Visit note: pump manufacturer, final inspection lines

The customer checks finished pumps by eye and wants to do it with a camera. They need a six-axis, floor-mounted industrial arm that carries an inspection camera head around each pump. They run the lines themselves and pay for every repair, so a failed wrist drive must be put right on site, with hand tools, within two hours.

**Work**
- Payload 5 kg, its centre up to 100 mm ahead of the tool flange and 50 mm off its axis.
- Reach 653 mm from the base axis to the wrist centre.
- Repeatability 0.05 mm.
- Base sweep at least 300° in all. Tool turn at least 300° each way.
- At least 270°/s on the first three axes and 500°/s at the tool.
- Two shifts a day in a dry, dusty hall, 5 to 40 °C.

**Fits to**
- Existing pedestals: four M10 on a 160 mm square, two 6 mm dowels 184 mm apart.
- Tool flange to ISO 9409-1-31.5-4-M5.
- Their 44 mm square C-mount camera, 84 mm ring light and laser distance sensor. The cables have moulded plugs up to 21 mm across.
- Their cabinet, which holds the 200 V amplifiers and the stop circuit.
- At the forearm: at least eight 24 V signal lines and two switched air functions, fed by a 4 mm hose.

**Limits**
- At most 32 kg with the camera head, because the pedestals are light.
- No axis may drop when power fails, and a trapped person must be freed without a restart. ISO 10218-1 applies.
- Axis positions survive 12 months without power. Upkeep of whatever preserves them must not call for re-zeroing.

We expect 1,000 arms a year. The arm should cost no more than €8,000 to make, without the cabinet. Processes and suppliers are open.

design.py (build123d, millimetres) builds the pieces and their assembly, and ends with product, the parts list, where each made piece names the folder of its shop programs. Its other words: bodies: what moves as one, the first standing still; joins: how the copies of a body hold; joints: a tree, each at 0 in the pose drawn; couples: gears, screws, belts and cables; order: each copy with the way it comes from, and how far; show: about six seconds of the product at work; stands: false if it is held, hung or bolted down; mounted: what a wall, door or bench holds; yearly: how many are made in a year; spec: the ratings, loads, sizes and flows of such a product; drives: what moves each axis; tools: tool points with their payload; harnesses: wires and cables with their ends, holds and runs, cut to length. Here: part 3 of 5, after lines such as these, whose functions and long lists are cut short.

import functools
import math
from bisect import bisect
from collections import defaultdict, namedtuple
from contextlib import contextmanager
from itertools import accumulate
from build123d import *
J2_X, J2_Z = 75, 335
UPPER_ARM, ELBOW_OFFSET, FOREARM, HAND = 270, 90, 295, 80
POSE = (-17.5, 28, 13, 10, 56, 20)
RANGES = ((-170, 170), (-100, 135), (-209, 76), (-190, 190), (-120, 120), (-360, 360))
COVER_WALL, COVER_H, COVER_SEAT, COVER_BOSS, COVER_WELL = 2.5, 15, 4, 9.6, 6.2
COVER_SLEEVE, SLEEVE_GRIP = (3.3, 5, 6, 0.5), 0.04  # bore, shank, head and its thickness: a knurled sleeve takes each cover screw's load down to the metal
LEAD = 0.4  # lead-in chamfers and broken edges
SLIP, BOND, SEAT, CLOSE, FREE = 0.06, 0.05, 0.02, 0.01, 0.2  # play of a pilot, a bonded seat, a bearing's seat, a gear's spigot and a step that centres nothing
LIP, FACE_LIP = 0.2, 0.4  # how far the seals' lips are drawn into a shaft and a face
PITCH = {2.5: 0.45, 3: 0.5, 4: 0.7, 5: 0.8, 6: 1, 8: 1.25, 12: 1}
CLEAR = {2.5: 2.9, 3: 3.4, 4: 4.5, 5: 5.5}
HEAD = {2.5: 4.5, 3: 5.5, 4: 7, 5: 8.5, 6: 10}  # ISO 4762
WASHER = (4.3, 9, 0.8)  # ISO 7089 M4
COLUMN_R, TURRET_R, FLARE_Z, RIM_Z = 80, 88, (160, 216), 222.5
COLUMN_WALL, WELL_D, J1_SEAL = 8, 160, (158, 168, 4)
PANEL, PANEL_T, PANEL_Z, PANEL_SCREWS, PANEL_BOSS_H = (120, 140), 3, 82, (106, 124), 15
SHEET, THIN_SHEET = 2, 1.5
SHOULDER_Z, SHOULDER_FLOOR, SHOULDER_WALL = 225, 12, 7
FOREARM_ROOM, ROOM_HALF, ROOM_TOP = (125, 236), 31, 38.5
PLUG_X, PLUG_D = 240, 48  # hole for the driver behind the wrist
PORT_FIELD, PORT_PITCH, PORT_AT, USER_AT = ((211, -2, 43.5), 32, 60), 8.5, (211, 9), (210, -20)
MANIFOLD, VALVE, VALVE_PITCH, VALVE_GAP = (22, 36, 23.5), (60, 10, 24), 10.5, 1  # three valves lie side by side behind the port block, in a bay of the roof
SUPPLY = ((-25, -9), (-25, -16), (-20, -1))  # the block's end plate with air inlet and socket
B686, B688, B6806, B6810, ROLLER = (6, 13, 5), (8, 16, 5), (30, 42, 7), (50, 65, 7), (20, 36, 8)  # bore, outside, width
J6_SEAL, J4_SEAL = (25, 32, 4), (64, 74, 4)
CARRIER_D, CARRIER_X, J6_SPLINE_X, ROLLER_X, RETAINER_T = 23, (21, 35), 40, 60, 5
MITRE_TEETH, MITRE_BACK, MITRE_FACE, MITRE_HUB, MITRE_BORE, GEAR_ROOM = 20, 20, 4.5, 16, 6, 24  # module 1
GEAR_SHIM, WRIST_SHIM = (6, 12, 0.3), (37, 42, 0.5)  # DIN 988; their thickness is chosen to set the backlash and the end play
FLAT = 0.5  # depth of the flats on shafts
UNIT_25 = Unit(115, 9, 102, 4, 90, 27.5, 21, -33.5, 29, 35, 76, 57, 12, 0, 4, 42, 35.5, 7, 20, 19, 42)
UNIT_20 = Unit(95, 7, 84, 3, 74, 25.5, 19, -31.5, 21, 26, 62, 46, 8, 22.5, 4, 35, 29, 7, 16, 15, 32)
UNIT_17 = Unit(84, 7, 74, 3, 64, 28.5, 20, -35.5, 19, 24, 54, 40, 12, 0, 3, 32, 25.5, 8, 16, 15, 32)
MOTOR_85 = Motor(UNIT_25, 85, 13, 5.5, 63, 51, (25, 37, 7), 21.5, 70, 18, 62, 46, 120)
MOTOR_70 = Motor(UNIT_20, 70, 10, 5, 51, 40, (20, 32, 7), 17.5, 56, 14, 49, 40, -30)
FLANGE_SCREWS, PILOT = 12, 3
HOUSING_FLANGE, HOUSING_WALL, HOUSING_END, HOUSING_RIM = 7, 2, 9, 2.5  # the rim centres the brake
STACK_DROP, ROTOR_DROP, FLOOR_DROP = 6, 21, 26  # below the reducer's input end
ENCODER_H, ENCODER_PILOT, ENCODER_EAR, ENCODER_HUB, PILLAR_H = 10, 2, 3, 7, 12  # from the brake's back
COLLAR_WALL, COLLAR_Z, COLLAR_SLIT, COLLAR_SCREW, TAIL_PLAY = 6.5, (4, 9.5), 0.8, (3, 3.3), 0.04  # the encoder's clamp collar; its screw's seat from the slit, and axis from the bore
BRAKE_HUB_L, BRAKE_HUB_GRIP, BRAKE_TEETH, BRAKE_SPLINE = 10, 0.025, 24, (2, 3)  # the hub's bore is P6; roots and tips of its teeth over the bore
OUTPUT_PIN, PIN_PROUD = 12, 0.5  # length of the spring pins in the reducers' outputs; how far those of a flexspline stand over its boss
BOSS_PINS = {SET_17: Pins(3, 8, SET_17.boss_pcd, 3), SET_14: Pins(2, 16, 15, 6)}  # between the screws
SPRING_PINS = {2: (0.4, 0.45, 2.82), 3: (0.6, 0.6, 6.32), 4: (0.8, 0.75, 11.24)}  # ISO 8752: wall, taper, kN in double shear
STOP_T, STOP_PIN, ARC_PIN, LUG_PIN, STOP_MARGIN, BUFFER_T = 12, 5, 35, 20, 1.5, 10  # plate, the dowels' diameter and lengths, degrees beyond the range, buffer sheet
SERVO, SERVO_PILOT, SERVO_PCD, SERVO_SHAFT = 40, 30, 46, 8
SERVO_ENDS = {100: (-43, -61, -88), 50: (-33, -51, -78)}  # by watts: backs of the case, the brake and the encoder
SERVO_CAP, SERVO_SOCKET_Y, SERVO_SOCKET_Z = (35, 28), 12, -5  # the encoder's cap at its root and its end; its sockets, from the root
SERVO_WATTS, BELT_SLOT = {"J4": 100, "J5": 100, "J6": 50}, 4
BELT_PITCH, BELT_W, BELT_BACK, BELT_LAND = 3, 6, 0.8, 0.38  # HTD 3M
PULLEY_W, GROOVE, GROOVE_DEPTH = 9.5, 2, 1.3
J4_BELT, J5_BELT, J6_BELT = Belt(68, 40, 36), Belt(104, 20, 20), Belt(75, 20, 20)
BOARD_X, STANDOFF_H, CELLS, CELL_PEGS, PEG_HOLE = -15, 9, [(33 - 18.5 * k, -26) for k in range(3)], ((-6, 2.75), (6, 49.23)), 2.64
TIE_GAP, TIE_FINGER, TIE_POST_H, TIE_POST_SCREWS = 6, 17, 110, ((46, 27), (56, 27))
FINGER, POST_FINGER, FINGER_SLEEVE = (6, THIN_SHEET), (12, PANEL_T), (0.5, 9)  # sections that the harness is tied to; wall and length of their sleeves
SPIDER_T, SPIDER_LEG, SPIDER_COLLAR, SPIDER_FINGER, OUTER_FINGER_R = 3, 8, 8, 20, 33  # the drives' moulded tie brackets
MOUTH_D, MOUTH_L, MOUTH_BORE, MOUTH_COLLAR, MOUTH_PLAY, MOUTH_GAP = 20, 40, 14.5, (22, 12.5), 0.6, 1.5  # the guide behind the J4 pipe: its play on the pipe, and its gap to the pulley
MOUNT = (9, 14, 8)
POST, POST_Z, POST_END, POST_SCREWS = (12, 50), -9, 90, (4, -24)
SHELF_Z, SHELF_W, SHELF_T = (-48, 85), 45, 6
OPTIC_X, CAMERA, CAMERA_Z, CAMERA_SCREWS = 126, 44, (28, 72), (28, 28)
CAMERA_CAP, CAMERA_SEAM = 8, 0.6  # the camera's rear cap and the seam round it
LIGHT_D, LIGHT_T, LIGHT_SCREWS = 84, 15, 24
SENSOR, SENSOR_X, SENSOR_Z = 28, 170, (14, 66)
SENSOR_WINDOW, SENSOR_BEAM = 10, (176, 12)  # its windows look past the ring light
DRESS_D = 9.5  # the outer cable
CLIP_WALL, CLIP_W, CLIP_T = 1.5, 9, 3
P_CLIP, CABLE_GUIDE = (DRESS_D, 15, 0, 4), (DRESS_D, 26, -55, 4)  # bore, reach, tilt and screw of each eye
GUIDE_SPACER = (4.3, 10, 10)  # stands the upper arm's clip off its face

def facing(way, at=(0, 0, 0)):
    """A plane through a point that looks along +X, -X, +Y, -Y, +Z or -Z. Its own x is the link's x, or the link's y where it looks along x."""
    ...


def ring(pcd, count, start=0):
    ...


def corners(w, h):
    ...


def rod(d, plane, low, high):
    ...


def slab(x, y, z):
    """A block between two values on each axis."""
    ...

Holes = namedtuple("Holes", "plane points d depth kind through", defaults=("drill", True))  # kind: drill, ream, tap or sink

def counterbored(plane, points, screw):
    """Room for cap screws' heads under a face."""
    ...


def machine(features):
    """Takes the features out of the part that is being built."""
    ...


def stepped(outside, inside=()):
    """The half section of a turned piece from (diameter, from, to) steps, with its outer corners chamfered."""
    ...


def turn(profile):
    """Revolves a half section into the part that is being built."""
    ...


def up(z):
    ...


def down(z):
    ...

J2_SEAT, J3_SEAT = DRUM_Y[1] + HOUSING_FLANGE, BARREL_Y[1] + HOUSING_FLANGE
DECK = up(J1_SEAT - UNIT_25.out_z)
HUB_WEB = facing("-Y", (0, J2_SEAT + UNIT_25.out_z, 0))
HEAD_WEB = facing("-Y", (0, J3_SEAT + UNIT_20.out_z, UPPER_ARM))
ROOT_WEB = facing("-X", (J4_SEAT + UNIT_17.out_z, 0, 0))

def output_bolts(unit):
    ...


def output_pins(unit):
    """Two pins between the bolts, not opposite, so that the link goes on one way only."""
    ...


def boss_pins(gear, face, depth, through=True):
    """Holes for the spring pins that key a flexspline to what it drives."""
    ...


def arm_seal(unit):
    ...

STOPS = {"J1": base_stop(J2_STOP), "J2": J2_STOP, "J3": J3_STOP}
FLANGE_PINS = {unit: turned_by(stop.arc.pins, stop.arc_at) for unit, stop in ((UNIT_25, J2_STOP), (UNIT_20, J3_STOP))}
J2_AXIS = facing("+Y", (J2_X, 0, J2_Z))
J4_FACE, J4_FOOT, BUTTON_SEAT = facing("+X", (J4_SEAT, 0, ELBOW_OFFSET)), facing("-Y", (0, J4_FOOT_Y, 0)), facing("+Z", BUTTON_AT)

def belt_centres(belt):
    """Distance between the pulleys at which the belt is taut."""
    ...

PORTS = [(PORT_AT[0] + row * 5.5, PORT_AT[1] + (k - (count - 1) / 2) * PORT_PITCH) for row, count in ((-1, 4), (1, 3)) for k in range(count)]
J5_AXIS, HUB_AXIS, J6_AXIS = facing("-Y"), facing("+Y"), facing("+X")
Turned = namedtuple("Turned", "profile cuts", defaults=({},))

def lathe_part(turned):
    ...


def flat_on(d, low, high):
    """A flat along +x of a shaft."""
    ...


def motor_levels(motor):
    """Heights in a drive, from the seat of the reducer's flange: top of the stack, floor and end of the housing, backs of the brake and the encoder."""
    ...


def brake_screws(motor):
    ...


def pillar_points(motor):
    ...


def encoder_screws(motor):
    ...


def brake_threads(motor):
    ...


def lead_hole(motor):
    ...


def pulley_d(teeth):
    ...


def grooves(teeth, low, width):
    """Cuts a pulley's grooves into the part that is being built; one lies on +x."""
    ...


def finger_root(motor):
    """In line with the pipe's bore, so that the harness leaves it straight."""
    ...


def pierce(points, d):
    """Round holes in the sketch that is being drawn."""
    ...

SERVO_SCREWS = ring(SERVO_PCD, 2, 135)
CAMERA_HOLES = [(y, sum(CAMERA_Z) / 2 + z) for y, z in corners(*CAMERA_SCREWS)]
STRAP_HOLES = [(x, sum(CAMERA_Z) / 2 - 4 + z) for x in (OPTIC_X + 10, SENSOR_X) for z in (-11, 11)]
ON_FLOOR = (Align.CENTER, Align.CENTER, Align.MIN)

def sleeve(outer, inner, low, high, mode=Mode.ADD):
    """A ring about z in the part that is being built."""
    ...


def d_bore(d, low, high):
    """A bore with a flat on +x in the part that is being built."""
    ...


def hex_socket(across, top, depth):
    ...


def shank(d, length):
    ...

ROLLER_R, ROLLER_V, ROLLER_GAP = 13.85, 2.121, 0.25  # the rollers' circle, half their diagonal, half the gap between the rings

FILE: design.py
def make_crossed_roller_outer_ring():
    (_, outside, width), r, mid = ROLLER, ROLLER_R + ROLLER_GAP, ROLLER[2] / 2
    with BuildPart() as part:
        turn([(r, 0), (outside / 2, 0), (outside / 2, width), (r, width), (r, mid + ROLLER_V), (r + ROLLER_V, mid), (r, mid - ROLLER_V)])
        chamfer(part.edges().filter_by(GeomType.CIRCLE).group_by(SortBy.RADIUS)[-1], LEAD)
        sleeve(outside + 1, outside - 0.8, mid - 0.16, mid + 0.16, Mode.SUBTRACT)
    return part.part


def make_crossed_roller_inner_ring():
    (bore, _, width), r, mid = ROLLER, ROLLER_R - ROLLER_GAP, ROLLER[2] / 2
    ridge = [(r, mid - ROLLER_V), (ROLLER_R, mid - ROLLER_V), (ROLLER_R + ROLLER_V, mid), (ROLLER_R, mid + ROLLER_V), (r, mid + ROLLER_V)]
    with BuildPart() as part:
        turn([(bore / 2, 0), (r, 0), *ridge, (r, width), (bore / 2, width)])
        chamfer(part.edges().filter_by(GeomType.CIRCLE).group_by(SortBy.RADIUS)[0], LEAD)
    return part.part


def make_lip_seal(shaft, outside, width):
    a, b = shaft / 2, outside / 2
    return lathe_part(Turned([(a + 0.8, 0), (b, 0), (b, width), (b - 1.1, width), (b - 1.1, 1.2), (a + 1.6, 1.2), (a + 1, width - 0.6), (a + 0.3, width - 0.6), (a - LIP, width - 1), (a - LIP, width - 1.5)]))


def make_face_seal():
    (a, b), width, lip = (d / 2 for d in J1_SEAL[:2]), J1_SEAL[2], SHOULDER_Z - RIM_Z + FACE_LIP
    return lathe_part(Turned([(a, -width), (b, -width), (b, 0.3), (b + 2.6, 0.3), (b + 2.6, lip), (b + 1.4, lip), (b - 1, 0.8), (a, 0.8)]))


PILLAR_M = 3  # both threads, major diameter
PILLAR_PITCH = 0.5  # thread pitch
PILLAR_STUD = 6  # stud length
PILLAR_AF = 5.5  # width across flats
PILLAR_DEPTH = 6  # female thread depth


def make_pillar():
    up, down = (Align.CENTER, Align.CENTER, Align.MIN), (Align.CENTER, Align.CENTER, Align.MAX)
    with BuildPart() as standoff:
        Cylinder(0.59 * PILLAR_AF, PILLAR_H, align=up)
        chamfer(standoff.edges().filter_by(GeomType.CIRCLE), 0.08 * PILLAR_AF)  # turned ends, which cut the hexagon's corners
        with BuildSketch():
            RegularPolygon(PILLAR_AF / 2, 6, major_radius=False, rotation=30)
        extrude(amount=PILLAR_H, mode=Mode.INTERSECT)
        with Locations((0, 0, PILLAR_H)):
            Cylinder(PILLAR_M / 2, PILLAR_DEPTH, align=down, mode=Mode.SUBTRACT)  # female thread, at its major diameter
        Cylinder(PILLAR_M / 2 - 0.65 * PILLAR_PITCH, 1.5 * PILLAR_PITCH, align=down)  # undercut
        with Locations((0, 0, -1.5 * PILLAR_PITCH)):
            Cylinder(PILLAR_M / 2, PILLAR_STUD - 1.5 * PILLAR_PITCH, align=down)  # stud
        chamfer(standoff.edges().group_by(Axis.Z)[0], 0.6 * PILLAR_PITCH)
    return standoff.part

def make_reducer_housing(unit):
    with BuildPart() as case:
        turn(stepped([(unit.body, -unit.depth, 0), (unit.od, 0, unit.flange), (unit.body, unit.flange, unit.out_z - PILOT - 1)],
                     [(unit.shaft + 0.9, -unit.depth, 2), (unit.out_d + 0.9, 2, unit.out_z - PILOT - 1)]))
        face, bolts = up(unit.flange), ring(unit.pcd, FLANGE_SCREWS)
        machine({"screws": Holes(face, bolts, unit.screw + 0.5, unit.flange)})
        if unit in FLANGE_PINS:
            machine({"heads": counterbored(face, bolts, unit.screw), "dowels": Holes(face, FLANGE_PINS[unit], STOP_PIN + SLIP, unit.flange)})
    return case.part


def output_threads(unit):
    return Holes(up(unit.out_z), output_bolts(unit), unit.out_screw, 1.5 * unit.out_screw + 1)


def input_threads(unit):
    return Holes(down(unit.in_z), ring(unit.in_pcd, 6), 3, 5)


def make_reducer_output(unit):
    with BuildPart() as output:
        turn(stepped([(unit.out_d - SEAT, 2.3, unit.out_z)], [(unit.shaft + 0.9, 2.3, unit.out_z - 1), (unit.shaft + 5, unit.out_z - 1, unit.out_z)]))
        machine({"threads": output_threads(unit)})
        with Locations(*[(u, -v, unit.out_z) for u, v in output_pins(unit)]):
            CounterSinkHole(unit.out_screw / 2, unit.out_screw / 2 + LEAD, OUTPUT_PIN - unit.web + 1, 90)
    return output.part


def make_reducer_input(unit):
    with BuildPart() as shaft:
        sleeve(unit.shaft, unit.bore, unit.in_z, unit.out_z + 1)
        sleeve(unit.in_d, unit.bore, unit.in_z, -unit.depth - 0.4)
        machine({"threads": input_threads(unit)})
    return shaft.part


def make_circular_spline(gear):
    with BuildPart() as spline:
        d, long = gear.spigot or (gear.od, 0)
        outside = [(d, -long, 0), (gear.od, 0, gear.width), (d, gear.width, gear.width + long)]
        turn(stepped(outside if long else outside[1:2], [(1.002 * gear.pitch_d, -long, gear.width + long)]))
        with Locations(*ring(gear.pcd, 8, 22.5)):
            Hole(CLEAR[3] / 2)
    return spline.part


def make_flexspline(gear):
    r, boss, low = 0.4965 * gear.pitch_d, (gear.boss - SEAT) / 2, gear.width - gear.length
    top = low + gear.boss_t
    with BuildPart() as cup:
        turn([(gear.boss_bore / 2, low), (boss, low), (boss, top - 0.6), (r - 1.4, top - 0.6), (r, top + 0.8), (r, gear.width), (r - 0.6, gear.width), (r - 0.6, top + 1), (r - 1.6, top), (gear.boss_bore / 2, top)])
        with PolarLocations(gear.boss_pcd / 2, 6):
            Hole(CLEAR[3] / 2)
        machine({"pins": boss_pins(gear, up(top), gear.boss_t)})
    return cup.part


def make_wave_generator(gear, low, high):
    """The plug with its thin bearing, and a hub between two heights."""
    with BuildPart() as plug:
        sleeve(0.993 * gear.pitch_d - 1.4, 0, 0.5, gear.width - 0.5)
        sleeve(0.85 * gear.pitch_d, 0.78 * gear.pitch_d, gear.width / 2, gear.width, Mode.SUBTRACT)
        sleeve(10.4, 0, low, high)
        d_bore(gear.shaft, low, high)
        sleeve(gear.shaft, 0, high - 0.6, high, Mode.SUBTRACT)
    return plug.part


def stator_slots(motor):
    with BuildSketch() as slots:
        with PolarLocations((motor.od + motor.gap) / 4 - 0.8, 18):
            Rectangle((motor.od - motor.gap) / 2 - 4.5, 0.085 * motor.gap)
    return slots.sketch


def make_stator_stack(motor):
    with BuildPart() as iron:
        sleeve(motor.od, motor.gap, 0, motor.stack)
        extrude(stator_slots(motor), motor.stack, mode=Mode.SUBTRACT)
    return iron.part


def make_windings(motor):
    with BuildPart() as copper:
        extrude(stator_slots(motor), motor.stack)
        for low in (-motor.overhang, motor.stack):
            sleeve(motor.od - 5, motor.gap + 1.5, low, low + motor.overhang)
    return copper.part


def make_rotor(motor):
    with BuildPart() as rotor:
        sleeve(motor.gap - 1.2, motor.bore, -1, motor.stack + 1)
        with PolarLocations(motor.gap / 2 - 1, 20):  # gaps between the magnets
            Box(3, 1.2, 4 * motor.stack, mode=Mode.SUBTRACT)
    return rotor.part


def socket_block(size, mouth):
    """A connector housing that stands on the current locations, with its mouth at the top."""
    Box(*size, align=ON_FLOOR)
    with Locations((0, 0, size[2] - mouth[2])):
        Box(*mouth, align=ON_FLOOR, mode=Mode.SUBTRACT)


MOTOR_SOCKET, BRAKE_SOCKET, SOCKET_OFFSET = (9, 9, 18), (6.4, 8.4, 8), 2.4


def make_motor_socket(motor):
    """A Micro-Fit 2x2 receptacle on the sleeved leads of the winding."""
    top, _, end, _, _ = motor_levels(motor)
    with BuildPart() as socket:
        socket_block(MOTOR_SOCKET, (7.3, 7.3, 6.5))
        add(rod(3.2, facing("+Z", (-SOCKET_OFFSET, 0, 0)), end - HOUSING_RIM - top + motor.stack + motor.overhang, 0))
    return socket.part


def brake_socket_at(motor):
    return Rot(0, 0, 210) * Pos((motor.encoder_d + BRAKE_SOCKET[0]) / 2 + 1, 0, motor.brake_h)


def encoder_socket_at(motor):
    return Rot(0, 0, 240) * Pos(motor.encoder_d / 2, 0, ENCODER_H)


def make_brake_body(motor):
    """Friction plate, armature and coil; the disc runs between the first two."""
    with BuildPart() as brake:
        sleeve(motor.brake_d, motor.bearing[0] + 7, 0, motor.brake_h)
        sleeve(motor.pcd - 6, 0, 2, 5, Mode.SUBTRACT)
        sleeve(motor.brake_d + 1, motor.brake_d - 1, 6.5, 7, Mode.SUBTRACT)
        sleeve(motor.encoder_d + SEAT, 0, motor.brake_h - ENCODER_PILOT - FREE, motor.brake_h, Mode.SUBTRACT)
        machine({"screws": Holes(up(motor.brake_h), brake_screws(motor), CLEAR[3], motor.brake_h), "threads": brake_threads(motor)})
        with Locations(brake_socket_at(motor)):
            socket_block(BRAKE_SOCKET, (4.9, 6.3, 5))
    return brake.part


def brake_spline(motor, play=0):
    root, tip = (motor.bearing[0] / 2 + over + play for over in BRAKE_SPLINE)
    tooth = ((root, -0.35), (tip, -0.15), (tip, 0.15), (root, 0.35))
    return Face(Wire.make_polygon([polar(r, (k + share) * 360 / BRAKE_TEETH) for k in range(BRAKE_TEETH) for r, share in tooth]))


def make_brake_hub(motor):
    """Its nose meets the bearing's inner ring."""
    bore, nose = motor.bearing[0], motor.bearing[2] - HOUSING_END
    with BuildPart() as hub:
        extrude(up(0.5) * brake_spline(motor), nose + BRAKE_HUB_L - 0.5)
        Hole(bore / 2 + 1)
        turn(stepped([(bore + 3, nose, nose + BRAKE_HUB_L)], [(bore - BRAKE_HUB_GRIP, nose, nose + BRAKE_HUB_L)]))
    return hub.part


def make_brake_disc(motor):
    """It floats on the hub's teeth."""
    with BuildPart() as rotor:
        sleeve(motor.pcd - 7, 0, 2.1, 4.9)
        extrude(brake_spline(motor, SEAT), BRAKE_HUB_L, mode=Mode.SUBTRACT)
    return rotor.part


def collar_seat(motor):
    """Where the head of the encoder's clamp screw bears."""
    return facing("+X", (COLLAR_SCREW[0], motor.bearing[0] / 2 + COLLAR_SCREW[1], sum(COLLAR_Z) / 2))


def collar_thread(motor):
    return Holes(collar_seat(motor).offset(-COLLAR_SCREW[0] - COLLAR_SLIT / 2), [(0, 0)], 2.5, 6.5)


def make_encoder_body(motor):
    """Its rim enters the brake's back, and two ears with metal inserts take its own screws."""
    with BuildPart() as encoder:
        with BuildSketch():
            SlotCenterToCenter(motor.pcd, 7, 90)
            pierce(encoder_screws(motor), CLEAR[3])
        extrude(amount=ENCODER_EAR)
        sleeve(motor.encoder_d, 0, -ENCODER_PILOT, ENCODER_H)
        Hole((motor.bearing[0] + ENCODER_HUB) / 2 + 0.4)
        sleeve(motor.encoder_d - 4, 0, 0.5, 3, Mode.SUBTRACT)
        sleeve(motor.bearing[0] + 2 * COLLAR_WALL + 0.8, 0, COLLAR_Z[0] - 0.4, ENCODER_H, Mode.SUBTRACT)
        add(collar_seat(motor) * slab((-2.8, 2.8), (-2.8, ENCODER_H), (0, motor.encoder_d)), mode=Mode.SUBTRACT)  # for the key
        with Locations(encoder_socket_at(motor)):
            Box(6, 11, 6, align=(Align.CENTER, Align.CENTER, Align.MAX))
            Box(4.7, 9.3, 7, mode=Mode.SUBTRACT)
    return encoder.part


def make_encoder_disc(motor):
    """Its hub ends in a slit collar, half cut free, that one screw draws shut all round the shaft."""
    bore, seat, (low, high) = motor.bearing[0], collar_seat(motor), COLLAR_Z
    with BuildPart() as rotor:
        sleeve(bore + ENCODER_HUB, bore, -1.5, low)
        sleeve(motor.encoder_d - 6, bore, 0.8, 2.7)
        sleeve(bore + 2 * COLLAR_WALL, bore, low, high)
        add(slab((-bore, bore), (0, bore), (low - COLLAR_SLIT, low)), mode=Mode.SUBTRACT)
        add(slab((-COLLAR_SLIT / 2, COLLAR_SLIT / 2), (0, bore), COLLAR_Z), mode=Mode.SUBTRACT)
        add(seat * slab((-HEAD[2.5] / 2 - 0.1, COLLAR_WALL), (-3, 3), (0, bore)), mode=Mode.SUBTRACT)
        machine({"screw": Holes(seat, [(0, 0)], CLEAR[2.5], COLLAR_SCREW[0]), "thread": collar_thread(motor)._replace(depth=bore)})
    return rotor.part


SERVO_THREADS = Holes(up(0), ring(SERVO_PCD, 4, 45), 3, 9)
SERVO_SOCKETS = {"power": (-5.8, (10.4, 12.4, 7.4)), "encoder": (6.2, (9.3, 7, 4.7))}


def servo_section(low, high):
    with BuildSketch(up(low)) as frame:
        RectangleRounded(SERVO, SERVO, 4)
    extrude(frame.sketch, high - low)


def make_servo_case(watts):
    back = SERVO_ENDS[watts][0]
    with BuildPart() as case:
        servo_section(back, 0)
        sleeve(SERVO_PILOT, 0, 0, 1.7)
        with Locations(*[(x, y, back) for x, y in corners(SERVO, SERVO)]):  # flutes behind the flange
            Cylinder(7, -back - 10, align=ON_FLOOR, mode=Mode.SUBTRACT)
        sleeve(20, 0, back, -8, Mode.SUBTRACT)
        Hole(SERVO_SHAFT / 2 + 0.05)
        machine({"threads": SERVO_THREADS})
    return case.part


def make_servo_brake(watts):
    front, back, _ = SERVO_ENDS[watts]
    with BuildPart() as brake:
        servo_section(back, front)
        with Locations(*corners(SERVO, SERVO)):
            Cylinder(7, 200, mode=Mode.SUBTRACT)
        sleeve(29, 0, front - 6, front - 3, Mode.SUBTRACT)
        sleeve(SERVO_SHAFT + 0.1, 0, back, front, Mode.SUBTRACT)
    return brake.part


def make_servo_encoder(watts):
    (_, front, back), (root, end) = SERVO_ENDS[watts], (d / 2 for d in SERVO_CAP)
    with BuildPart() as encoder:
        turn([(0, back), (end, back), (root, front + 2 * SERVO_SOCKET_Z), (root, front), (0, front)])
        fillet(encoder.edges().sort_by(Axis.Z)[0], 1.5)
        split(bisect_by=Plane.XZ.offset(-SERVO_SOCKET_Y))
        sleeve(SERVO_SHAFT + 0.5, 0, front - 6, front, Mode.SUBTRACT)
        for x, mouth in SERVO_SOCKETS.values():
            with Locations((x, SERVO_SOCKET_Y, front + SERVO_SOCKET_Z)):
                Box(*mouth, mode=Mode.SUBTRACT)
    return encoder.part


def make_servo_rotor(watts):
    case, brake, _ = SERVO_ENDS[watts]
    with BuildPart() as rotor:
        sleeve(SERVO_SHAFT, 0, brake - 5, SHEET + PULLEY_W)
        sleeve(19, 0, case + 0.3, -8.3)
        sleeve(28, 0, case - 5.8, case - 3.2)
        machine({"flat": flat_on(SERVO_SHAFT, SHEET, 20)})
    return rotor.part


PULLEY_MID = (PULLEY_W + 0.5) / 2


def set_screw_hole(bore, z, reach):
    return Holes(facing("+X", (reach, 0, z)), [(0, 0)], 3, reach - bore / 2 + FLAT)


def make_pulley(teeth, flanges):
    """Without a hub; a nose of 0.5 keeps it clear of what lies behind. Each belt slips on over a side that has no flange."""
    with BuildPart() as pulley:
        sleeve(pulley_d(teeth), 0, 0.5, PULLEY_W)
        grooves(teeth, 0, PULLEY_W)
        for low in (0.5, PULLEY_W - 0.8)[:flanges]:
            sleeve(round(pulley_d(teeth) + 4), 0, low, low + 0.8)
        sleeve(10.4, 0, 0, 0.5)
        d_bore(SERVO_SHAFT, 0, PULLEY_W)
        machine({"set screw": set_screw_hole(SERVO_SHAFT, PULLEY_MID, pulley_d(teeth) / 2)})
    return pulley.part


def belt_line(belt):
    """Pitch radii of the driven and the driving pulley, the slant of the runs and their length."""
    big, small = (n * BELT_PITCH / (2 * math.pi) for n in belt[1:])
    slant = math.asin((big - small) / belt_centres(belt))
    return big, small, slant, belt_centres(belt) * math.cos(slant)


def belt_point(belt, s, h):
    """The point s along the loop, clockwise from the top of the driven pulley, and h outside the pitch line."""
    (big, small, slant, run), centres = belt_line(belt), belt_centres(belt)
    wrap = small * (math.pi - 2 * slant)
    if s < run:
        return (big + h) * math.sin(slant) + s * math.cos(slant), (big + h) * math.cos(slant) - s * math.sin(slant)
    if s < run + wrap:
        t = math.pi / 2 - slant - (s - run) / small
        return centres + (small + h) * math.cos(t), (small + h) * math.sin(t)
    s -= run + wrap
    if s < run:
        return centres + (small + h) * math.sin(slant) - s * math.cos(slant), -(small + h) * math.cos(slant) - s * math.sin(slant)
    t = slant - math.pi / 2 - (s - run) / big
    return (big + h) * math.cos(t), (big + h) * math.sin(t)


def make_belt(belt):
    tooth = [(0.4, 1.1), (0.8, 0.6), (0.92, 0)]
    outline = [(-u, h) for u, h in tooth[::-1]] + tooth
    big, small, slant, run = belt_line(belt)
    first, last = belt_point(belt, 0, BELT_BACK), belt_point(belt, run, BELT_BACK)
    inside = [(*belt_point(belt, (k + 0.5) * BELT_PITCH + u, -BELT_LAND - h), 0) for k in range(belt.teeth) for u, h in outline]
    with BuildPart() as loop:
        with BuildLine() as back:
            Line(first, last)
            ThreePointArc(last, (belt_centres(belt) + small + BELT_BACK, 0), (last[0], -last[1]))
            Line((last[0], -last[1]), (first[0], -first[1]))
            ThreePointArc((first[0], -first[1]), (-big - BELT_BACK, 0), first)
        extrude(Pos(0, 0, -BELT_W / 2) * Face(back.wire(), [Wire.make_polygon(inside)]), BELT_W, dir=(0, 0, 1))
    return loop.part


MITRE_SCREW = set_screw_hole(MITRE_BORE, MITRE_BACK - 4, MITRE_HUB / 2)


def make_mitre_gear():
    """Straight teeth that run toward the cone's apex at the origin; one lies on +x."""
    pitch_r, c = MITRE_TEETH / 2, math.sqrt(0.5)
    cone, pressure = pitch_r / c, math.radians(20)
    toe, base, root = 1 - MITRE_FACE / cone, cone * math.cos(pressure), cone - 1.25

    def flank(radius, side):
        at = math.acos(min(base / radius, 1))
        half = (math.pi / 2 - 0.08) / (2 * cone) + math.tan(pressure) - pressure - math.tan(at) + at
        return Vector(radius * math.cos(half) * c, side * radius * math.sin(half), 2 * pitch_r - radius * math.cos(half) * c)

    radii = [root - 0.4, base + 0.15, cone, cone + 0.5, cone + 1]
    heel = [flank(r, -1) for r in radii] + [flank(r, 1) for r in radii[::-1]]
    r, z = root * c, 2 * pitch_r - root * c
    with BuildPart() as gear:
        turn([(0, z * toe), (r * toe, z * toe), (r, z), (r, z + 1), (MITRE_HUB / 2, z + 2), (MITRE_HUB / 2, MITRE_BACK), (0, MITRE_BACK)])
        with PolarLocations(0, MITRE_TEETH):
            add(Solid.make_loft([Wire.make_polygon([p * k for p in heel]) for k in (toe + 0.01, 0.99)], True))
        d_bore(MITRE_BORE, 0, MITRE_BACK)
        sleeve(MITRE_BORE, 0, MITRE_BACK - 0.6, MITRE_BACK, Mode.SUBTRACT)
        machine({"set screw": MITRE_SCREW})
    return gear.part


MAIN_BACK, USER_BACK, AIR_BACK, BUTTON_BACK = 16, 9, 16, 11
USER_PINS = ring(2.6, 3) + ring(7, 9)


def receptacle_pins(socket):
    return [p for circle in socket.pins for p in ring(*circle)]


def make_receptacle(socket):
    with BuildPart() as shell_and_pins:
        with BuildSketch():
            RectangleRounded(socket.flange, socket.flange, 4)
            pierce(corners(socket.screws, socket.screws), CLEAR[3])
        extrude(amount=3)
        sleeve(socket.d, 0, -MAIN_BACK, 8)
        sleeve(socket.d + 3, socket.d - 2, 3, 22)
        with Locations((0, socket.d / 2 - 1, 8)):  # key
            Box(3, 3, 12, align=ON_FLOOR)
        with Locations(*[(x, y, 8) for x, y in receptacle_pins(socket)]):
            Cylinder(socket.pin_d / 2, 8, align=ON_FLOOR)
    return shell_and_pins.part


def hexagon(across, height):
    with BuildSketch() as flats:
        RegularPolygon(across / 2, 6, major_radius=False)
    extrude(flats.sketch, height)


def make_user_socket():
    with BuildPart() as socket:
        hexagon(15, 3)
        sleeve(12, 0, -USER_BACK, 12)
        sleeve(9, 0, 5, 12, Mode.SUBTRACT)
    return socket.part


def make_socket_cap():
    return lathe_part(Turned(stepped([(17, 3, 12), (21, 12, 15)], [(12, 3, 12.5), (0, 12.5, 15)])))


def make_air_union():
    with BuildPart() as union:
        hexagon(15, 4)
        sleeve(12, 0, -AIR_BACK + 3, 11)
        sleeve(9.5, 0, -AIR_BACK, 14)
        Hole(1.25)
        for low in (-AIR_BACK, 4):
            sleeve(4, 0, low, low + 10, Mode.SUBTRACT)
    return union.part


def make_release_button():
    """The plunger lies sunk in a guard collar."""
    with BuildPart() as button:
        sleeve(16, 0, 0, 5)
        sleeve(12, 0, -BUTTON_BACK, 0)
        sleeve(13, 0, 1.5, 5, Mode.SUBTRACT)
        sleeve(9, 0, 1.5, 3)
        with Locations((0, 0, -BUTTON_BACK)):
            Box(6.3, 4.9, 10, mode=Mode.SUBTRACT)
    return button.part


VALVE_INLET, VALVE_LEADS = (SUPPLY[0][0], sum(SUPPLY[1]) / 2, -6), (SUPPLY[0][0], sum(SUPPLY[1]) / 2, -15)
VALVE_THREADS = Holes(up(0), [(x - PORT_AT[0], y - PORT_AT[1]) for x, y in PORTS], 5, 6.5)
PORT_THREAD = Holes(up(2), [(0, 0)], 3, 4)


def make_valve_block():
    with BuildPart() as block:
        Box(*MANIFOLD, align=(Align.CENTER, Align.CENTER, Align.MAX))
        add(slab(*SUPPLY))
        with Locations(*[(-MANIFOLD[0] / 2, k * VALVE_PITCH, -MANIFOLD[2]) for k in (-1, 0, 1)]):
            Box(*VALVE, align=(Align.MAX, Align.CENTER, Align.MIN))
        with Locations(VALVE_LEADS):
            Box(7, 6.8, 4.7, mode=Mode.SUBTRACT)
        machine({"ports": VALVE_THREADS, "inlet": Holes(facing("-X", VALVE_INLET), [(0, 0)], 4, 6)})
    return block.part


def make_air_port():
    with BuildPart() as port:
        turn([*shank(5, 10), (3.8, 0), (3.8, 1.6), (3.4, 2), (0, 2)])
        machine({"thread": PORT_THREAD})
        hex_socket(2, 0, 10)  # the key's socket is the air's way
    return port.part


def make_hole_plug():
    r, wall = PLUG_D / 2, PLUG_X - FOREARM_ROOM[1]
    return lathe_part(Turned([(r - 1.5, -wall - 1.2), (r - 0.4, -wall - 1.2), (r + 0.4, -wall), (r, -wall), (r, 0), (r + 2, 0), (r + 1.6, 1.2), (0, 1.2), (0, 0), (r - 1.5, 0)]))


def make_finger_sleeve(width, t):
    """As shrunk on a finger whose tip is at z = 0, beside the harness on the z axis."""
    wall, length = FINGER_SLEEVE
    with BuildPart() as tube:
        with BuildSketch():
            with Locations((TIE_GAP + t / 2, 0)):
                RectangleRounded(t + 2 * wall, width + 2 * wall, wall)
                Rectangle(t, width, mode=Mode.SUBTRACT)
        extrude(amount=-length)
    return tube.part


def make_tie_mount():
    """A saddle on one sunk screw; the tie passes under its top."""
    with BuildPart() as mount:
        Box(MOUNT[1], MOUNT[0], MOUNT[2], align=ON_FLOOR)
        fillet(mount.edges().filter_by(Axis.Z), 3)
        with Locations((0, 0, MOUNT[2] - 2.2)):
            Box(MOUNT[1], 4, 1.6, mode=Mode.SUBTRACT)
        with Locations((0, 0, MOUNT[2])):
            CounterBoreHole(CLEAR[3] / 2, 3.1, MOUNT[2] - 2.5)
    return mount.part


def clip_eye(bore, reach, tilt):
    return Pos(reach, 0, bore / 2 + CLIP_WALL) * Rot(90 + tilt, 0, 0)


def make_clip(bore, reach, tilt, screw):
    eye = Plane(clip_eye(bore, reach, tilt))
    with BuildPart() as clip:
        add(slab((-5, reach), (-CLIP_W / 2, CLIP_W / 2), (0, CLIP_T)))
        add(rod(bore + 2 * CLIP_WALL - 0.2, eye, 0.5 - CLIP_W / 2, CLIP_W / 2 - 0.5))
        if tilt:  # a tilted eye stands on a rib
            add(slab((reach - bore / 2 - 2 * CLIP_T, reach - bore / 4), (-CLIP_T, CLIP_T), (0, eye.origin.Z)))
        add(rod(bore, eye, -20, 20), mode=Mode.SUBTRACT)
        Hole(CLEAR[screw] / 2)
    return clip.part


# The optics are drawn in the flange's frame and look along -z.
C_MOUNT = 25.4
CAMERA_PORTS, SENSOR_PORT = [(OPTIC_X - 13, 6), (OPTIC_X + 7, 2)], (SENSOR_X - 2, 0)
CAMERA_THREADS = [Holes(facing("-X", (POST_END + SHELF_T, 0, 0)), [(y, -z) for y, z in CAMERA_HOLES], 4, 8), Holes(facing("-Y", (0, -CAMERA / 2, 0)), STRAP_HOLES[:2], 3, 6.5),
                  Holes(up(CAMERA_Z[1]), CAMERA_PORTS, 6, 5), Holes(down(CAMERA_Z[0]), [(OPTIC_X, 0)], C_MOUNT, 5)]
SENSOR_THREADS = [Holes(facing("-Y", (0, -CAMERA / 2, 0)), STRAP_HOLES[2:], 3, 6.5), Holes(up(SENSOR_Z[1]), [SENSOR_PORT], 6, 5)]


def make_camera():
    with BuildPart() as camera:
        with BuildSketch(up(CAMERA_Z[0])):
            with Locations((OPTIC_X, 0)):
                RectangleRounded(CAMERA, CAMERA, 3)
        extrude(amount=CAMERA_Z[1] - CAMERA_Z[0])
        with BuildSketch(up(CAMERA_Z[1] - CAMERA_CAP)):
            with Locations((OPTIC_X, 0)):
                Rectangle(CAMERA + 1, CAMERA + 1)
                RectangleRounded(CAMERA - 2 * CAMERA_SEAM, CAMERA - 2 * CAMERA_SEAM, 3 - CAMERA_SEAM, mode=Mode.SUBTRACT)
        extrude(amount=CAMERA_SEAM, mode=Mode.SUBTRACT)
        add(slab((POST_END + SHELF_T, POST_END + SHELF_T + 12), (3.5 - CAMERA / 2, CAMERA / 2 - 3.5), CAMERA_Z))  # the foot
        machine(dict(enumerate(CAMERA_THREADS)))
    return camera.part


def make_sensor():
    with BuildPart() as sensor:
        with BuildSketch(up(SENSOR_Z[0])):
            with Locations((SENSOR_X, 0)):
                RectangleRounded(SENSOR, CAMERA, 3)
        extrude(amount=SENSOR_Z[1] - SENSOR_Z[0])
        machine({**dict(enumerate(SENSOR_THREADS)), "windows": Holes(down(SENSOR_Z[0]), [(SENSOR_BEAM[0], side * SENSOR_BEAM[1]) for side in (1, -1)], SENSOR_WINDOW, 1)})
    return sensor.part


LENS_RING = 6


def make_lens_ring():
    return lathe_part(Turned(stepped([(42, -LENS_RING, 0), (C_MOUNT, 0, 4)], [(C_MOUNT, -LENS_RING, -1), (21, -1, 4)])))


def make_lens():
    return lathe_part(Turned(stepped([(54, -68, -34), (44, -34, -22), (40, -22, -18), (44, -18, -8), (38, -8, 0), (C_MOUNT, 0, 4)], [(48, -68, -56), (0, -56, 4)])))


LIGHT_HOLES = [(POST_END + SHELF_T / 2 - OPTIC_X, y) for y in (-LIGHT_SCREWS / 2, LIGHT_SCREWS / 2)]


def make_ring_light():
    with BuildPart() as light:
        sleeve(LIGHT_D, 46, -LIGHT_T, 0)
        fillet(light.edges().filter_by(GeomType.CIRCLE).sort_by(SortBy.RADIUS)[-2:], 3)
        chamfer(light.edges().group_by(Axis.Z)[0].sort_by(SortBy.RADIUS)[0], 8)
        with Locations(*LIGHT_HOLES):
            Hole(CLEAR[3] / 2)
    return light.part


POWER_PLUG, DATA_PLUG = 28, 54


def make_power_plug():
    return lathe_part(Turned(stepped([(6, -4, 0), (11, 0, 12), (9, 12, 22), (7, 22, POWER_PLUG)])))


def make_data_plug():
    with BuildPart() as plug:
        sleeve(21, 0, DATA_PLUG - 28, DATA_PLUG)  # ferrite sleeve
        fillet(plug.edges().filter_by(GeomType.CIRCLE), 4)
        turn(stepped([(6, -4, 0), (13, 0, 14), (8, 14, DATA_PLUG - 20)]))
    return plug.part


# ======== Pieces
PIECES = {}
WHITE, COVER_WHITE, BLACK = "#f1f3ef paint", "#f1f3ef plastic", "#17181b anodised"


def made(material, finish, *names):
    for name in names:
        PIECES[name] = {"folder": name.lower().replace(" ", "_"), "material": material, "finish": finish}


def female(*patterns):
    return [{"male": False, "d": h.d, "pitch": PITCH.get(h.d, 0.794), "from": h.plane.from_local_coords(p), "to": h.plane.from_local_coords((*p, -h.depth))} for h in patterns for p in h.points]


def male(d, low, high):
    return [{"male": True, "d": d, "pitch": PITCH.get(d, 0.794), "from": [0, 0, high], "to": [0, 0, low]}]


def bought(name, sold_as, material, finish, grams, threads=None, **more):
    PIECES[name] = {"bought": sold_as, "material": material, "finish": finish, "grams": grams, **({"threads": threads} if threads else {}), **more}


made("aluminium A356", WHITE, "Base", "Shoulder", "Upper arm", "Elbow", "Forearm", "Wrist")  # heat-treated to T6 before machining
made("ABS", COVER_WHITE, "Shoulder cap", "Shoulder cover", "Hub cover", "Head cover", "Elbow cover", "Forearm cover")
made("aluminium 6061-T6", "aluminium", "Large motor housing", "J3 motor housing", "Large pipe bush", "Small pipe bush", "Encoder spacer", "J4 pulley", "J5 cap", "J6 hub", "J6 carrier")
made("stainless steel 304", "stainless steel", "Large pipe", "J3 pipe", "J4 pipe")
made("PA6", "white plastic", "Large tie bracket", "J3 tie bracket", "Pipe mouth")
made("aluminium 3003-H14", "aluminium", "J4 bracket")
made("steel C45", "blackened steel", "Large rotor shaft", "J3 rotor shaft", "J5 journal", "J5 shaft", "Pinion shaft", "J6 shaft", "J6 housing", "J6 clamp ring", "J6 retainer", "Tool flange")
made("steel DC01", "zinc steel", "Forearm tie bracket", "Motor plate", "Bottom plate", "Connector plate")
made("structural steel S355", "zinc steel", "Tie post", "J1 stop keeper")
made("alloy steel 42CrMo4", "blackened steel", *(f"{joint} stop {part}" for joint in STOPS for part in ("arc", "lug")), "J1 stop block")
made("rubber", "#d9a441 rubber", *(f"{joint} buffer" for joint in STOPS))  # cast polyurethane sheet, 95 Shore A
made("steel DC01", WHITE, "Hatch")
made("steel DC01", "#565a66 paint", "Button plate")
made("aluminium 6061-T6", BLACK, "Tool adapter", "Camera post", "Camera shelf", "Sensor strap")
made("FR4", "green", "Encoder board")

REDUCERS = {"25": (UNIT_25, 100, 87, (1428, 420, 200)), "20": (UNIT_20, 80, 44, (938, 276, 120)), "17": (UNIT_17, 80, 29, (680, 200, 120))}
for size, (unit, ratio, torque, grams) in REDUCERS.items():
    sold = f"high-torque strain wave reducer with hollow shaft and output spigot, size {size}, {ratio} to 1, {torque} N m" + (", low-friction input with gap seals" if size == "17" else "")
    bought(f"Reducer {size} housing", sold, "alloy steel", "grey steel", grams[0])
    bought(f"Reducer {size} output", sold, "bearing steel", "bright steel", grams[1], female(output_threads(unit)))
    bought(f"Reducer {size} input", sold, "alloy steel", "bright steel", grams[2], female(input_threads(unit)))
for size, ratio, torque, grams, kind in (("17", 80, 15, (52, 16, 36), ""), ("14", 50, 5.4, (48, 18, 27), ", with flange and boss to order")):
    for part, weight in zip(("Circular spline", "Flexspline", "Wave generator"), grams):
        bought(f"{part} {size}", f"strain wave reducer, short cup component set {size}, {ratio} to 1, {torque} N m{kind}", "alloy steel", "bright steel", weight)
for motor, rating, hold, grams in ((MOTOR_85, "1.4 N m, 400 W", 2, (164, 168, 120, 400, 29, 40, 38, 16)), (MOTOR_70, "0.75 N m, 200 W", 1, (89, 103, 72, 190, 15, 30, 31, 13))):
    sold = f"frameless AC servo motor {motor.od} x {motor.stack}, bore {motor.bore}, {rating}, 200 V winding"
    bought(f"Stator {motor.od} stack", sold, "laminated silicon steel", "steel", grams[0])
    bought(f"Stator {motor.od} windings", sold, "copper, potted", "copper", grams[1])
    bought(f"Stator {motor.od} socket", sold, "PA6", "black plastic", 3)
    bought(f"Rotor {motor.od}", sold, "steel ring with neodymium magnets", "nickel", grams[2])
    sold = f"slim spring-applied brake {hold} N m, 24 V, splined hub with bore {motor.bearing[0]} P6"
    bought(f"Brake {motor.brake_d} body", sold, "mild steel S235", "zinc steel", grams[3], female(brake_threads(motor)))
    bought(f"Brake {motor.brake_d} disc", sold, "steel with linings", "black linings", grams[4])
    bought(f"Brake {motor.brake_d} hub", sold, "alloy steel 42CrMo4", "bright steel", grams[7])
    sold = f"hollow-shaft absolute encoder, 23 bit, battery-backed multi-turn, 5 V, bore {motor.bearing[0]} with clamp collar"
    bought(f"Encoder {motor.encoder_d} body", sold, "PBT-GF30", "black plastic", grams[5])
    bought(f"Encoder {motor.encoder_d} disc", sold, "stainless steel", "bright steel", grams[6], female(collar_thread(motor)))
SERVOS = {100: ("Servo", 0.32, 270, 105), 50: ("J6 servo", 0.16, 190, 80)}
for watts, (name, torque, case_grams, rotor_grams) in SERVOS.items():
    sold = f"AC servo motor, 40 mm flange, 200 V {watts} W, {torque} N m, short frame with short shaft, 24 V brake and absolute encoder"
    bought(f"{name} case", sold, "aluminium", "black paint", case_grams, female(SERVO_THREADS))
    bought(f"{name} brake", sold, "steel", "zinc steel", 160)
    bought(f"{name} encoder", sold, "PBT-GF30", "black plastic", 40)
    bought(f"{name} rotor", sold, "steel", "bright steel", rotor_grams)
for name, teeth, flanges, grams in (("Pulley", J5_BELT.driver, "two flanges", 6), ("Plain pulley", J5_BELT.driven, "no flange", 5), ("Pulley", J4_BELT.driver, "one flange", 20)):
    bought(f"{name} {teeth}T", f"timing pulley HTD 3M without hub, {teeth} teeth, {flanges}, 6 mm belt, bore 8 with flat", "aluminium 6061", "aluminium", grams,
           female(set_screw_hole(SERVO_SHAFT, PULLEY_MID, pulley_d(teeth) / 2)))
for joint, belt in (("J4", J4_BELT), ("J5", J5_BELT), ("J6", J6_BELT)):
    bought(f"{joint} belt", f"timing belt round-tooth 3 mm, 6 wide, endless, {BELT_PITCH * belt.teeth} long, {belt.teeth} teeth", "rubber", "black rubber", round(0.04 * belt.teeth, 1), flexible=True)
bought("Mitre gear", "mitre gear, module 1, 20 teeth, hardened, bore 6 with flat", "steel C45", "blackened steel", 18, female(MITRE_SCREW))
for part, share in (("inner", 0.4), ("outer", 0.6)):
    for number in (686, 688, 6804, 6805):
        PIECES[f"Bearing {number} {part} ring"] = {"bought": f"BEARING {number}"}
    bought(f"Bearing 6806 {part} ring", "thin section bearing 30 x 42 x 7, radial", "bearing steel", "ground steel", round(26 * share))
    bought(f"Bearing 6810 {part} ring", "thin section bearing 50 x 65 x 7, radial, 6.1 kN", "bearing steel", "ground steel", round(52 * share))
    bought(f"Crossed roller {part} ring", "crossed roller bearing 20 x 36 x 8, split outer ring, 3.1 kN", "bearing steel", "ground steel", round(40 * share))
for joint, (shaft, outside, width) in (("J2", arm_seal(UNIT_25)), ("J3", arm_seal(UNIT_20)), ("J4", J4_SEAL), ("J6", J6_SEAL)):
    bought(f"{joint} seal", f"shaft seal {shaft} x {outside} x {width}, NBR", "rubber NBR", "black rubber", round(shaft / 8))
bought("J1 seal", "axial face seal 158 x 168, NBR", "rubber NBR", "black rubber", 20)
bought("Pillar", f"male-female hexagon standoff M3 x {PILLAR_H} + 6, 5.5 across flats, brass", "brass", "brass", 2.67,
       male(PILLAR_M, -PILLAR_STUD, -1.5 * PILLAR_PITCH) + female(Holes(up(PILLAR_H), [(0, 0)], PILLAR_M, PILLAR_DEPTH)))
bought("Cover sleeve", f"headed compression limiter for M3, knurled, {COVER_SLEEVE[1]} x {COVER_SEAT}, brass", "brass", "nickel", 0.4)
bought("Main socket", "circular flange receptacle, 30 pins, 500 V 13 A, for the motors and earth", "aluminium", "nickel", 100)
bought("Signal socket", "circular flange receptacle, 41 pins, 5 A, for encoders, brakes and valves", "aluminium", "nickel", 55)
bought("User socket", "M12 panel socket, 12 pins, front mounting", "brass", "black chrome", 14, male(12, -USER_BACK, 0) + male(12, 3, 12))
bought("Socket cap", "M12 screw-on protective cap", "PA6", "#d0202c plastic", 2, female(Holes(down(3), [(0, 0)], 12, 9.5)))
bought("Air union", "bulkhead push-in union M12 x 1 for 4 mm tube", "brass", "nickel", 16, male(12, 3 - AIR_BACK, 0))
bought("Release button", "momentary push button M12, 24 V, sunk in a guard collar, with a socket behind", "stainless steel", "#565a66 paint", 10, male(12, -BUTTON_BACK, 0))
bought("Valve block", "plug-in manifold with three 5/2 solenoid valves of 10 x 24 x 60, 24 V 0.5 W, and its gasket", "aluminium", "aluminium", 140, female(VALVE_THREADS))
bought("Air port", "reducing nipple M5 to M3, with thread sealant", "steel", "blackened steel", 1.8, male(5, -10, 0) + female(PORT_THREAD))  # six outlets and the common exhaust
bought("Hole plug", "push-in hole plug 48", "LDPE", COVER_WHITE, 3)
bought("Tie mount", "screw-on cable tie saddle", "PA6", "white plastic", 1)
bought("P clip", f"nylon P-clip {DRESS_D}", "PA6", "light grey plastic", 2)
bought("Mouth clip", f"steel P-clip {MOUTH_D}, band {CLIP_W} wide, M4", "steel", "zinc steel", 11)
bought("Cable guide", "cable clamp {} on an arm of {}".format(*CABLE_GUIDE), "PA6-GF30", "light grey plastic", 2)
bought("Guide spacer", "spacer sleeve {} x {} x {}, steel".format(*GUIDE_SPACER), "steel", "zinc steel", 5)
bought("Camera", "industrial C-mount camera, 24 V 4 W, with its foot", "aluminium", "#15171a paint", 150, female(*CAMERA_THREADS))
bought("Lens ring", "C-mount extension ring", "aluminium", "aluminium", 14, male(C_MOUNT, 0, 4) + female(Holes(down(-LENS_RING), [(0, 0)], C_MOUNT, 5)))
bought("Lens", "C-mount lens with hood", "aluminium", "#15171a paint", 190, male(C_MOUNT, 0, 4))
bought("Ring light", "LED ring light 84, 24 V 6 W", "aluminium", "#15171a paint", 160)
bought("Distance sensor", "laser distance sensor, 24 V 2 W", "aluminium", "#15171a paint", 95, female(*SENSOR_THREADS))
bought("Power plug", "moulded screw-lock power plug", "PVC", "black plastic", 6, male(6, -4, 0))
bought("Data plug", "moulded screw-lock data plug with ferrite sleeve", "PVC", "#77828a plastic", 30, male(6, -4, 0))
bought("Earth lock washer", "serrated lock washer DIN 6798 A 4.3", "spring steel", "zinc steel", 0.2)
bought("Panel nut", "thin panel nut M12x1, hexagon 17, 4 thick, brass", "brass", "nickel", 4.6, female(Holes(up(4), [(0, 0)], 12, 4)))
for name, size, grams in (("Gear shim", GEAR_SHIM, 0.2), ("Wrist shim", WRIST_SHIM, 1.2)):
    bought(name, "shim ring {} x {} x {}, steel, DIN 988".format(*size), "steel", "bright steel", grams)
for name, size, grams in (("Finger sleeve", 6, 0.08), ("Post sleeve", 12, 0.15)):
    bought(name, f"adhesive-lined heat-shrink sleeve {size}", "PVC", "black plastic", grams)
PIECES["Earth screw"] = {"bought": "ISO4762 M4x8", "finish": "zinc steel"}
PIECES["Earth stud"] = {"bought": "ISO4762 M4x16", "finish": "zinc steel"}
PIECES["Earth nut"] = {"bought": "ISO4032 M4"}
PIECES["Set screw"] = {"bought": "ISO4026 M3x4"}
PIECES["Standoff"] = {"bought": f"STANDOFF M3x{STANDOFF_H + PANEL_T}"}
PIECES["Washer"] = {"bought": "ISO7089 M4"}
PIECES["Dowel 5x12"] = {"bought": "ISO2338 5x12"}
PIECES["Eye plug"] = {"bought": "ISO4026 M6x6"}
PIECES["Top eye plug"] = {"bought": "ISO4026 M8x8"}
PIECES["Eye screw"] = {"bought": "ISO4762 M6x10", "finish": "zinc steel"}

BASE = Rot(0, 0, -90)
SHOULDER = BASE * Rot(0, 0, POSE[0])
ARM = SHOULDER * Pos(J2_X, 0, J2_Z) * Rot(0, POSE[1], 0)
ELBOW_LINK = ARM * Pos(0, 0, UPPER_ARM) * Rot(0, POSE[2], 0)
FORE = ELBOW_LINK * Pos(0, 0, ELBOW_OFFSET) * Rot(POSE[3], 0, 0)
WRIST = FORE * Pos(FOREARM, 0, 0) * Rot(0, POSE[4], 0)
TOOL = WRIST * Pos(HAND, 0, 0) * Rot(POSE[5], 0, 0)
FLIP = Rot(180, 0, 0)

def on(link, plane, z=0):
    return link * plane.offset(z).location


def lift(z):
    return Pos(0, 0, z)


def point(place, *at):
    return [round(v, 3) for v in (place * Pos(*(at or (0, 0, 0)))).position]


def way(place, *direction):
    return [round(v, 6) for v in ((place * Pos(*(direction or (0, 0, 1)))).position - place.position).normalized()]


def moves(link, *steps):
    return [list(Vector(point(link, *move)) - link.position) for move in steps]


# ======== Assembly, step by step. Bearings are sealed, and screws get threadlocker, but for those of the earth and of the ABS covers, which go in dry
PLACES, BODIES, JOINS, JOINTS, COUPLES = defaultdict(list), defaultdict(list), [], [], []
BENCHES = [[]]


def copy(piece, body, place):
    PLACES[piece].append(place)
    name = f"{piece}-{len(PLACES[piece])}"
    BODIES[body].append(name)
    return name


def step(names, place=None, travel=0, **more):
    """Puts copies in along the z of a place: from above if the travel is positive, from below if negative."""
    BENCHES[-1].append({"put": names, **({"from": way(place, 0, 0, travel), "travel": abs(travel)} if travel else {}), **more})
    return names


def put(piece, body, place, travel=0, **joins):
    name = step([copy(piece, body, place)], place, travel)[0]
    JOINS.extend([name, other, how] for how, other in joins.items())
    return name


def put_unit(parts, place, travel=0):
    return step([copy(piece, body, place) for piece, body in parts], place, travel)


@contextmanager
def group(name, place=None, travel=0, **more):
    """What is put inside is built aside, then brought in as one."""
    BENCHES.append([])
    yield
    steps = BENCHES.pop()
    BENCHES[-1].append({"group": name, "steps": steps})
    step([f"@{name}"], place, travel, **more)


def screws(d, length, body, seat, points, head="Cap"):
    piece = f"{head} screw M{d}x{length}"
    if head == "Sems":
        bought(piece, f"socket cap screw M{d}x{length}, 12.9, with a captive hardened washer", "alloy steel", "blackened steel", round(1.3 + 0.08 * length, 1), male(d, WASHER[2] - length, 0))
    else:
        PIECES[piece] = {"bought": f"{'ISO4762' if head == 'Cap' else 'ISO7380'} M{d}x{length}"}
    return step([copy(piece, body, seat * Pos(*p)) for p in points], seat, length + 2)


def dowels(d, length, body, link, seat, points):
    """Hardened pins, pressed into a link until their tops lie in the seat's plane."""
    piece = f"Dowel {d}x{length}"
    bought(piece, f"hardened dowel pin {d} m6 x {length}, steel, ISO 8734", "bearing steel", "ground steel", round(0.00617 * d * d * length, 1))
    JOINS.extend([pin, link, "press"] for pin in step([copy(piece, body, seat * Pos(*p, -length)) for p in points], seat, length))


def spring_pins(d, length, body, link, seat, points):
    """Pressed in once the pilot has centred the joint and its screws are snug. They take up the holes' error without play; their slots lie in the line of the load."""
    piece, (wall, _, shear) = f"Spring pin {d}x{length}", SPRING_PINS[d]
    bought(piece, f"slotted spring pin ISO 8752 {d} x {length}, heavy duty, {shear} kN", "spring steel", "oiled spring steel", round(0.023 * (d - wall) * wall * length, 2), flexible=True)
    pins = step([copy(piece, body, seat * Pos(u, v) * Rot(0, 0, math.degrees(math.atan2(v, u)))) for u, v in points], seat, length + 2)
    JOINS.extend([pin, link, "press"] for pin in pins)


def flexspline_pins(gear, body, link, face):
    spring_pins(*BOSS_PINS[gear][:2], body, link, face * lift(PIN_PROUD), boss_pins(gear, Plane.XY, gear.boss_t).points)


def set_screw(body, place, bore, z):
    put("Set screw", body, on(place, facing("+X", (bore / 2 - FLAT + 4, 0, z))), 16)


def bearing(name, inner_body, outer_body, place, travel, seat=None):
    inner, outer = put_unit([(f"{name} inner ring", inner_body), (f"{name} outer ring", outer_body)], place, travel)
    if seat:
        JOINS.append([outer, seat, "glue"])
    return inner


def shaft_in_bearings(piece, body, outer_body, housing, place, levels, travel):
    """Both bearings are pressed on by their inner rings; the three then slide into the housing as one."""
    with group(f"{piece} with bearings", place, travel):
        shaft = put(piece, body, place)
        for level, side in zip(levels, (-20, 20)):
            JOINS.append([bearing("Bearing 688", body, outer_body, place * lift(level), side, housing), shaft, "press"])
    return shaft


def hinge(name, parent, child, place, **more):
    JOINTS.append({"name": name, "type": "hinge", "on": parent, "moves": child, "at": point(place), "axis": way(place), **more})


def cover(piece, body, place, points, long=()):
    """The long screws also hold a bearing cap's flange."""
    with group(f"{piece} {len(PLACES[piece]) + 1} with sleeves", place, 30):
        moulding = put(piece, body, place)
        JOINS.extend([name, moulding, "press"] for name in step([copy("Cover sleeve", body, place * Pos(*p)) for p in (*points, *long)], place, COVER_H + 2))
    screws(3, 10, body, place * lift(COVER_SEAT), points)
    if long:
        screws(3, 12, body, place * lift(COVER_SEAT), long)


LINKS = ("base", "shoulder", "upper arm", "elbow", "forearm", "wrist", "flange")
AXES = (on(BASE, DECK), on(SHOULDER, J2_AXIS, J2_SEAT), on(ELBOW_LINK, HUB_AXIS, J3_SEAT), on(ELBOW_LINK, J4_FACE), on(WRIST, HUB_AXIS), on(WRIST, J6_AXIS, ROLLER_X))
for k, axis in enumerate(AXES):
    hinge(f"J{k + 1}", LINKS[k], LINKS[k + 1], axis, range=[end - POSE[k] for end in RANGES[k]])


def reducer(joint, size, carrier, driven, seat, web, travel=0):
    unit, ratio = REDUCERS[size][:2]
    fast = f"{joint} input"
    parts = step([copy(f"Reducer {size} housing", carrier, seat[0]), copy(f"Reducer {size} output", driven, web * FLIP * lift(-unit.out_z)), copy(f"Reducer {size} input", fast, seat[1])], seat[0], travel)
    hinge(fast, carrier, fast, seat[0])
    COUPLES.append({"follows": fast, "drive": joint, "ratio": ratio if joint == "J3" else -ratio, "between": [parts[2], parts[1]], "unit": True})
    return fast


Socket = namedtuple("Socket", "copy place")  # the mouth looks along z, and its pins run along x
SOCKETS, TIES = {}, {}


def tie_point(name, piece, body, bracket, tip):
    """A sleeve on a bracket's finger keeps its edges from the wires."""
    TIES[name] = Socket(put(piece, body, tip, FINGER_SLEEVE[1] + 1, glue=bracket), tip * lift(-FINGER_SLEEVE[1] / 2))


def built_in_drive(joint, size, motor, kind, carrier, driven, seat, web, braked=True):
    """Reducer, motor, brake and encoder on one hollow shaft, each centred in the one before it and held by screws of its own."""
    unit, (top, floor, end, brake_back, _) = motor.unit, motor_levels(motor)
    stator, across = seat * lift(top - motor.stack), Rot(0, 0, 90)
    dowels(STOP_PIN, ARC_PIN, carrier, f"{carrier.capitalize()}-1", seat * lift(unit.flange + STOP_T), FLANGE_PINS[unit])
    with group(f"{joint} drive", seat, 150):
        fast = reducer(joint, size, carrier, driven, (seat, seat), web)
        shaft = put(f"{kind} rotor shaft", fast, seat, -10)
        screws(3, 25, fast, on(seat, down(unit.in_z - ROTOR_DROP)), ring(unit.in_pcd, 6))
        put(f"Rotor {motor.od}", fast, stator, -70, glue=shaft)
        JOINS.append([bearing("Bearing 6805" if kind == "Large" else "Bearing 6804", fast, carrier, seat * lift(floor - motor.bearing[2]), -45), shaft, "press"])
        if braked:
            put(f"Brake {motor.brake_d} hub", fast, on(seat, down(end)), 35, press=shaft)
        with group(f"{joint} motor", seat, -105):
            housing = put(f"{kind} motor housing", carrier, seat)
            JOINS.append([put_unit([(f"Stator {motor.od} stack", carrier), (f"Stator {motor.od} windings", carrier)], stator, 65)[0], housing, "glue"])
            place = on(seat, down(end - HOUSING_RIM)) * Pos(*lead_hole(motor)) * Rot(0, 0, motor.lead_angle) * Pos(SOCKET_OFFSET, 0, 0)
            SOCKETS[f"{joint} power"] = Socket(put(f"Stator {motor.od} socket", carrier, place, 22, glue=housing), place * lift(MOTOR_SOCKET[2]))
        place = on(seat, down(end))
        if braked:
            case = put_unit([(f"Brake {motor.brake_d} body", carrier), (f"Brake {motor.brake_d} disc", fast)], place, 40)[0]
            SOCKETS[f"{joint} brake"] = Socket(case, place * brake_socket_at(motor) * lift(BRAKE_SOCKET[2]) * across)
        else:
            put("Encoder spacer", carrier, place, 40)
        place = on(seat, down(brake_back))
        screws(3, 25 if kind == "Large" else 20, carrier, place, brake_screws(motor))
        case, collar = put_unit([(f"Encoder {motor.encoder_d} body", carrier), (f"Encoder {motor.encoder_d} disc", fast)], place, 20)
        SOCKETS[f"{joint} encoder"] = Socket(case, place * encoder_socket_at(motor) * across)
        screws(3, 8, carrier, place * lift(ENCODER_EAR), encoder_screws(motor))
        screws(2.5, 8, fast, on(place, collar_seat(motor)), [(0, 0)])  # 0.5 N m
        JOINS.append([collar, shaft, "clamp"])
        step([copy("Pillar", carrier, place * Pos(*p)) for p in pillar_points(motor)], place, 8)
        place = place * lift(PILLAR_H)
        bracket, tie_z = put(f"{kind} tie bracket", carrier, place, 10), SPIDER_FINGER - 5
        screws(3, 8, carrier, place * lift(SPIDER_T), pillar_points(motor))
        TIES[joint] = Socket(bracket, place * Pos(finger_root(motor) - TIE_GAP + 1, 0, tie_z))
        if joint == "J3":
            TIES["J4"] = Socket(bracket, place * Pos(-OUTER_FINGER_R - SPIDER_T - 4, 0, tie_z))
    flange_screws(joint, unit, carrier, seat)


def stop_buffers(joint, body, place, span, *bonded_to):
    for side in (1, -1):
        pad = put(f"{joint} buffer", body, place * Rot(0, 0, side * (span + STOPS[joint].buffer.span) / 2), 20)
        JOINS.extend([pad, other, "glue"] for other in bonded_to)


def flange_screws(joint, unit, body, seat):
    """Bolts a drive into its casting. The heads are sunk under the lug's track, and one longer screw holds the stop arc on its dowels."""
    face, stop = seat * lift(unit.flange), STOPS[joint]
    sunk, arc_at = stop.arc.screws["head"], face * Rot(0, 0, stop.arc_at)
    screws(unit.screw, 20, body, face * lift(-sunk.depth), [polar(unit.pcd / 2, a) for a in range(0, 360, 360 // FLANGE_SCREWS) if a != stop.screw_at])
    arc = put(f"{joint} stop arc", body, arc_at, 25)
    screws(unit.screw, 35 if unit is UNIT_25 else 30, body, arc_at * lift(STOP_T - sunk.depth), sunk.points)
    if joint != "J1":
        stop_buffers(joint, body, arc_at * lift(STOP_T - BUFFER_T - 0.5), stop.arc.span, arc)


def earth_point(name, body, seat, screw="Earth screw"):
    put("Earth lock washer", body, seat, 6)
    SOCKETS[name] = Socket(put(screw, body, seat * lift(WASHER[2]), 18), seat)


def earth_casting(body, link, cuts):
    hole = cuts["earth screw"]
    earth_point(f"{body} earth", body, on(link, hole.plane) * Pos(*hole.points[0]))


def cable_pipe(pipe_piece, bush_piece, body, link, web):
    bush = put(bush_piece, body, web * FLIP, -45, glue=link)
    put(pipe_piece, body, web * lift(1), 45, glue=bush)


def pin_output(unit, body, web):
    spring_pins(unit.out_screw, OUTPUT_PIN, body, f"{body.capitalize()}-1", web * FLIP * lift(unit.web - 0.5), [(u, -v) for u, v in output_pins(unit)])


def output_screws(unit, body, web):
    screws(unit.out_screw, 14, body, web * FLIP * lift(unit.web), output_bolts(unit), "Sems")
    pin_output(unit, body, web)


def belt_turns(belt, toward):
    """Angles at which the driven and the driving pulley stand in the teeth of a belt that runs toward the motor."""
    big, small, slant, run = belt_line(belt)
    top = toward + 90 - math.degrees(slant)
    return top + math.degrees(BELT_PITCH / 2 / big), top - math.degrees((BELT_PITCH / 2 - run) % BELT_PITCH / small)


def servo(joint, body, face, plate, plate_at, plate_t, belt, shaft_turn, case_turn):
    """A wrist servo with its plate and pulley."""
    fast, case, shaft, watts = f"{joint} motor", face * Rot(0, 0, case_turn), face * Rot(0, 0, shaft_turn), SERVO_WATTS[joint]
    parts = step([*(copy(f"{SERVOS[watts][0]} {part}", body, case) for part in ("case", "brake", "encoder")), copy(f"{SERVOS[watts][0]} rotor", fast, shaft)])
    for name, (x, _) in SERVO_SOCKETS.items():
        SOCKETS[f"{joint} {name}"] = Socket(parts[2], on(case, facing("+Y", (x, SERVO_SOCKET_Y, SERVO_ENDS[watts][1] + SERVO_SOCKET_Z))))
    put(plate, body, plate_at, 16)
    screws(3, 10, body, face * lift(plate_t), SERVO_SCREWS)
    pulley = put(f"Pulley {belt.driver}T", fast, shaft * lift(plate_t), 14)
    set_screw(fast, shaft, SERVO_SHAFT, plate_t + PULLEY_MID)
    hinge(fast, body, fast, face)
    return pulley


def fit_belt(joint, body, place):
    step([copy(f"{joint} belt", body, place)], in_place="wound")  # an endless belt, flexed over its pulleys and tensioned by sliding the motor


def belt_drive(joint, driver, driven, driven_joint):
    COUPLES.append({"follows": f"{joint} motor", "drive": driven_joint, "between": [driver, driven], "belt": f"{joint} belt-1"})


# ---- Base and shoulder
J1_WEB, J2_WEB, J3_WEB, J4_WEB = on(BASE, DECK), on(ARM, HUB_WEB), on(ARM, HEAD_WEB), on(FORE, ROOT_WEB)
put("Base", "base", BASE)
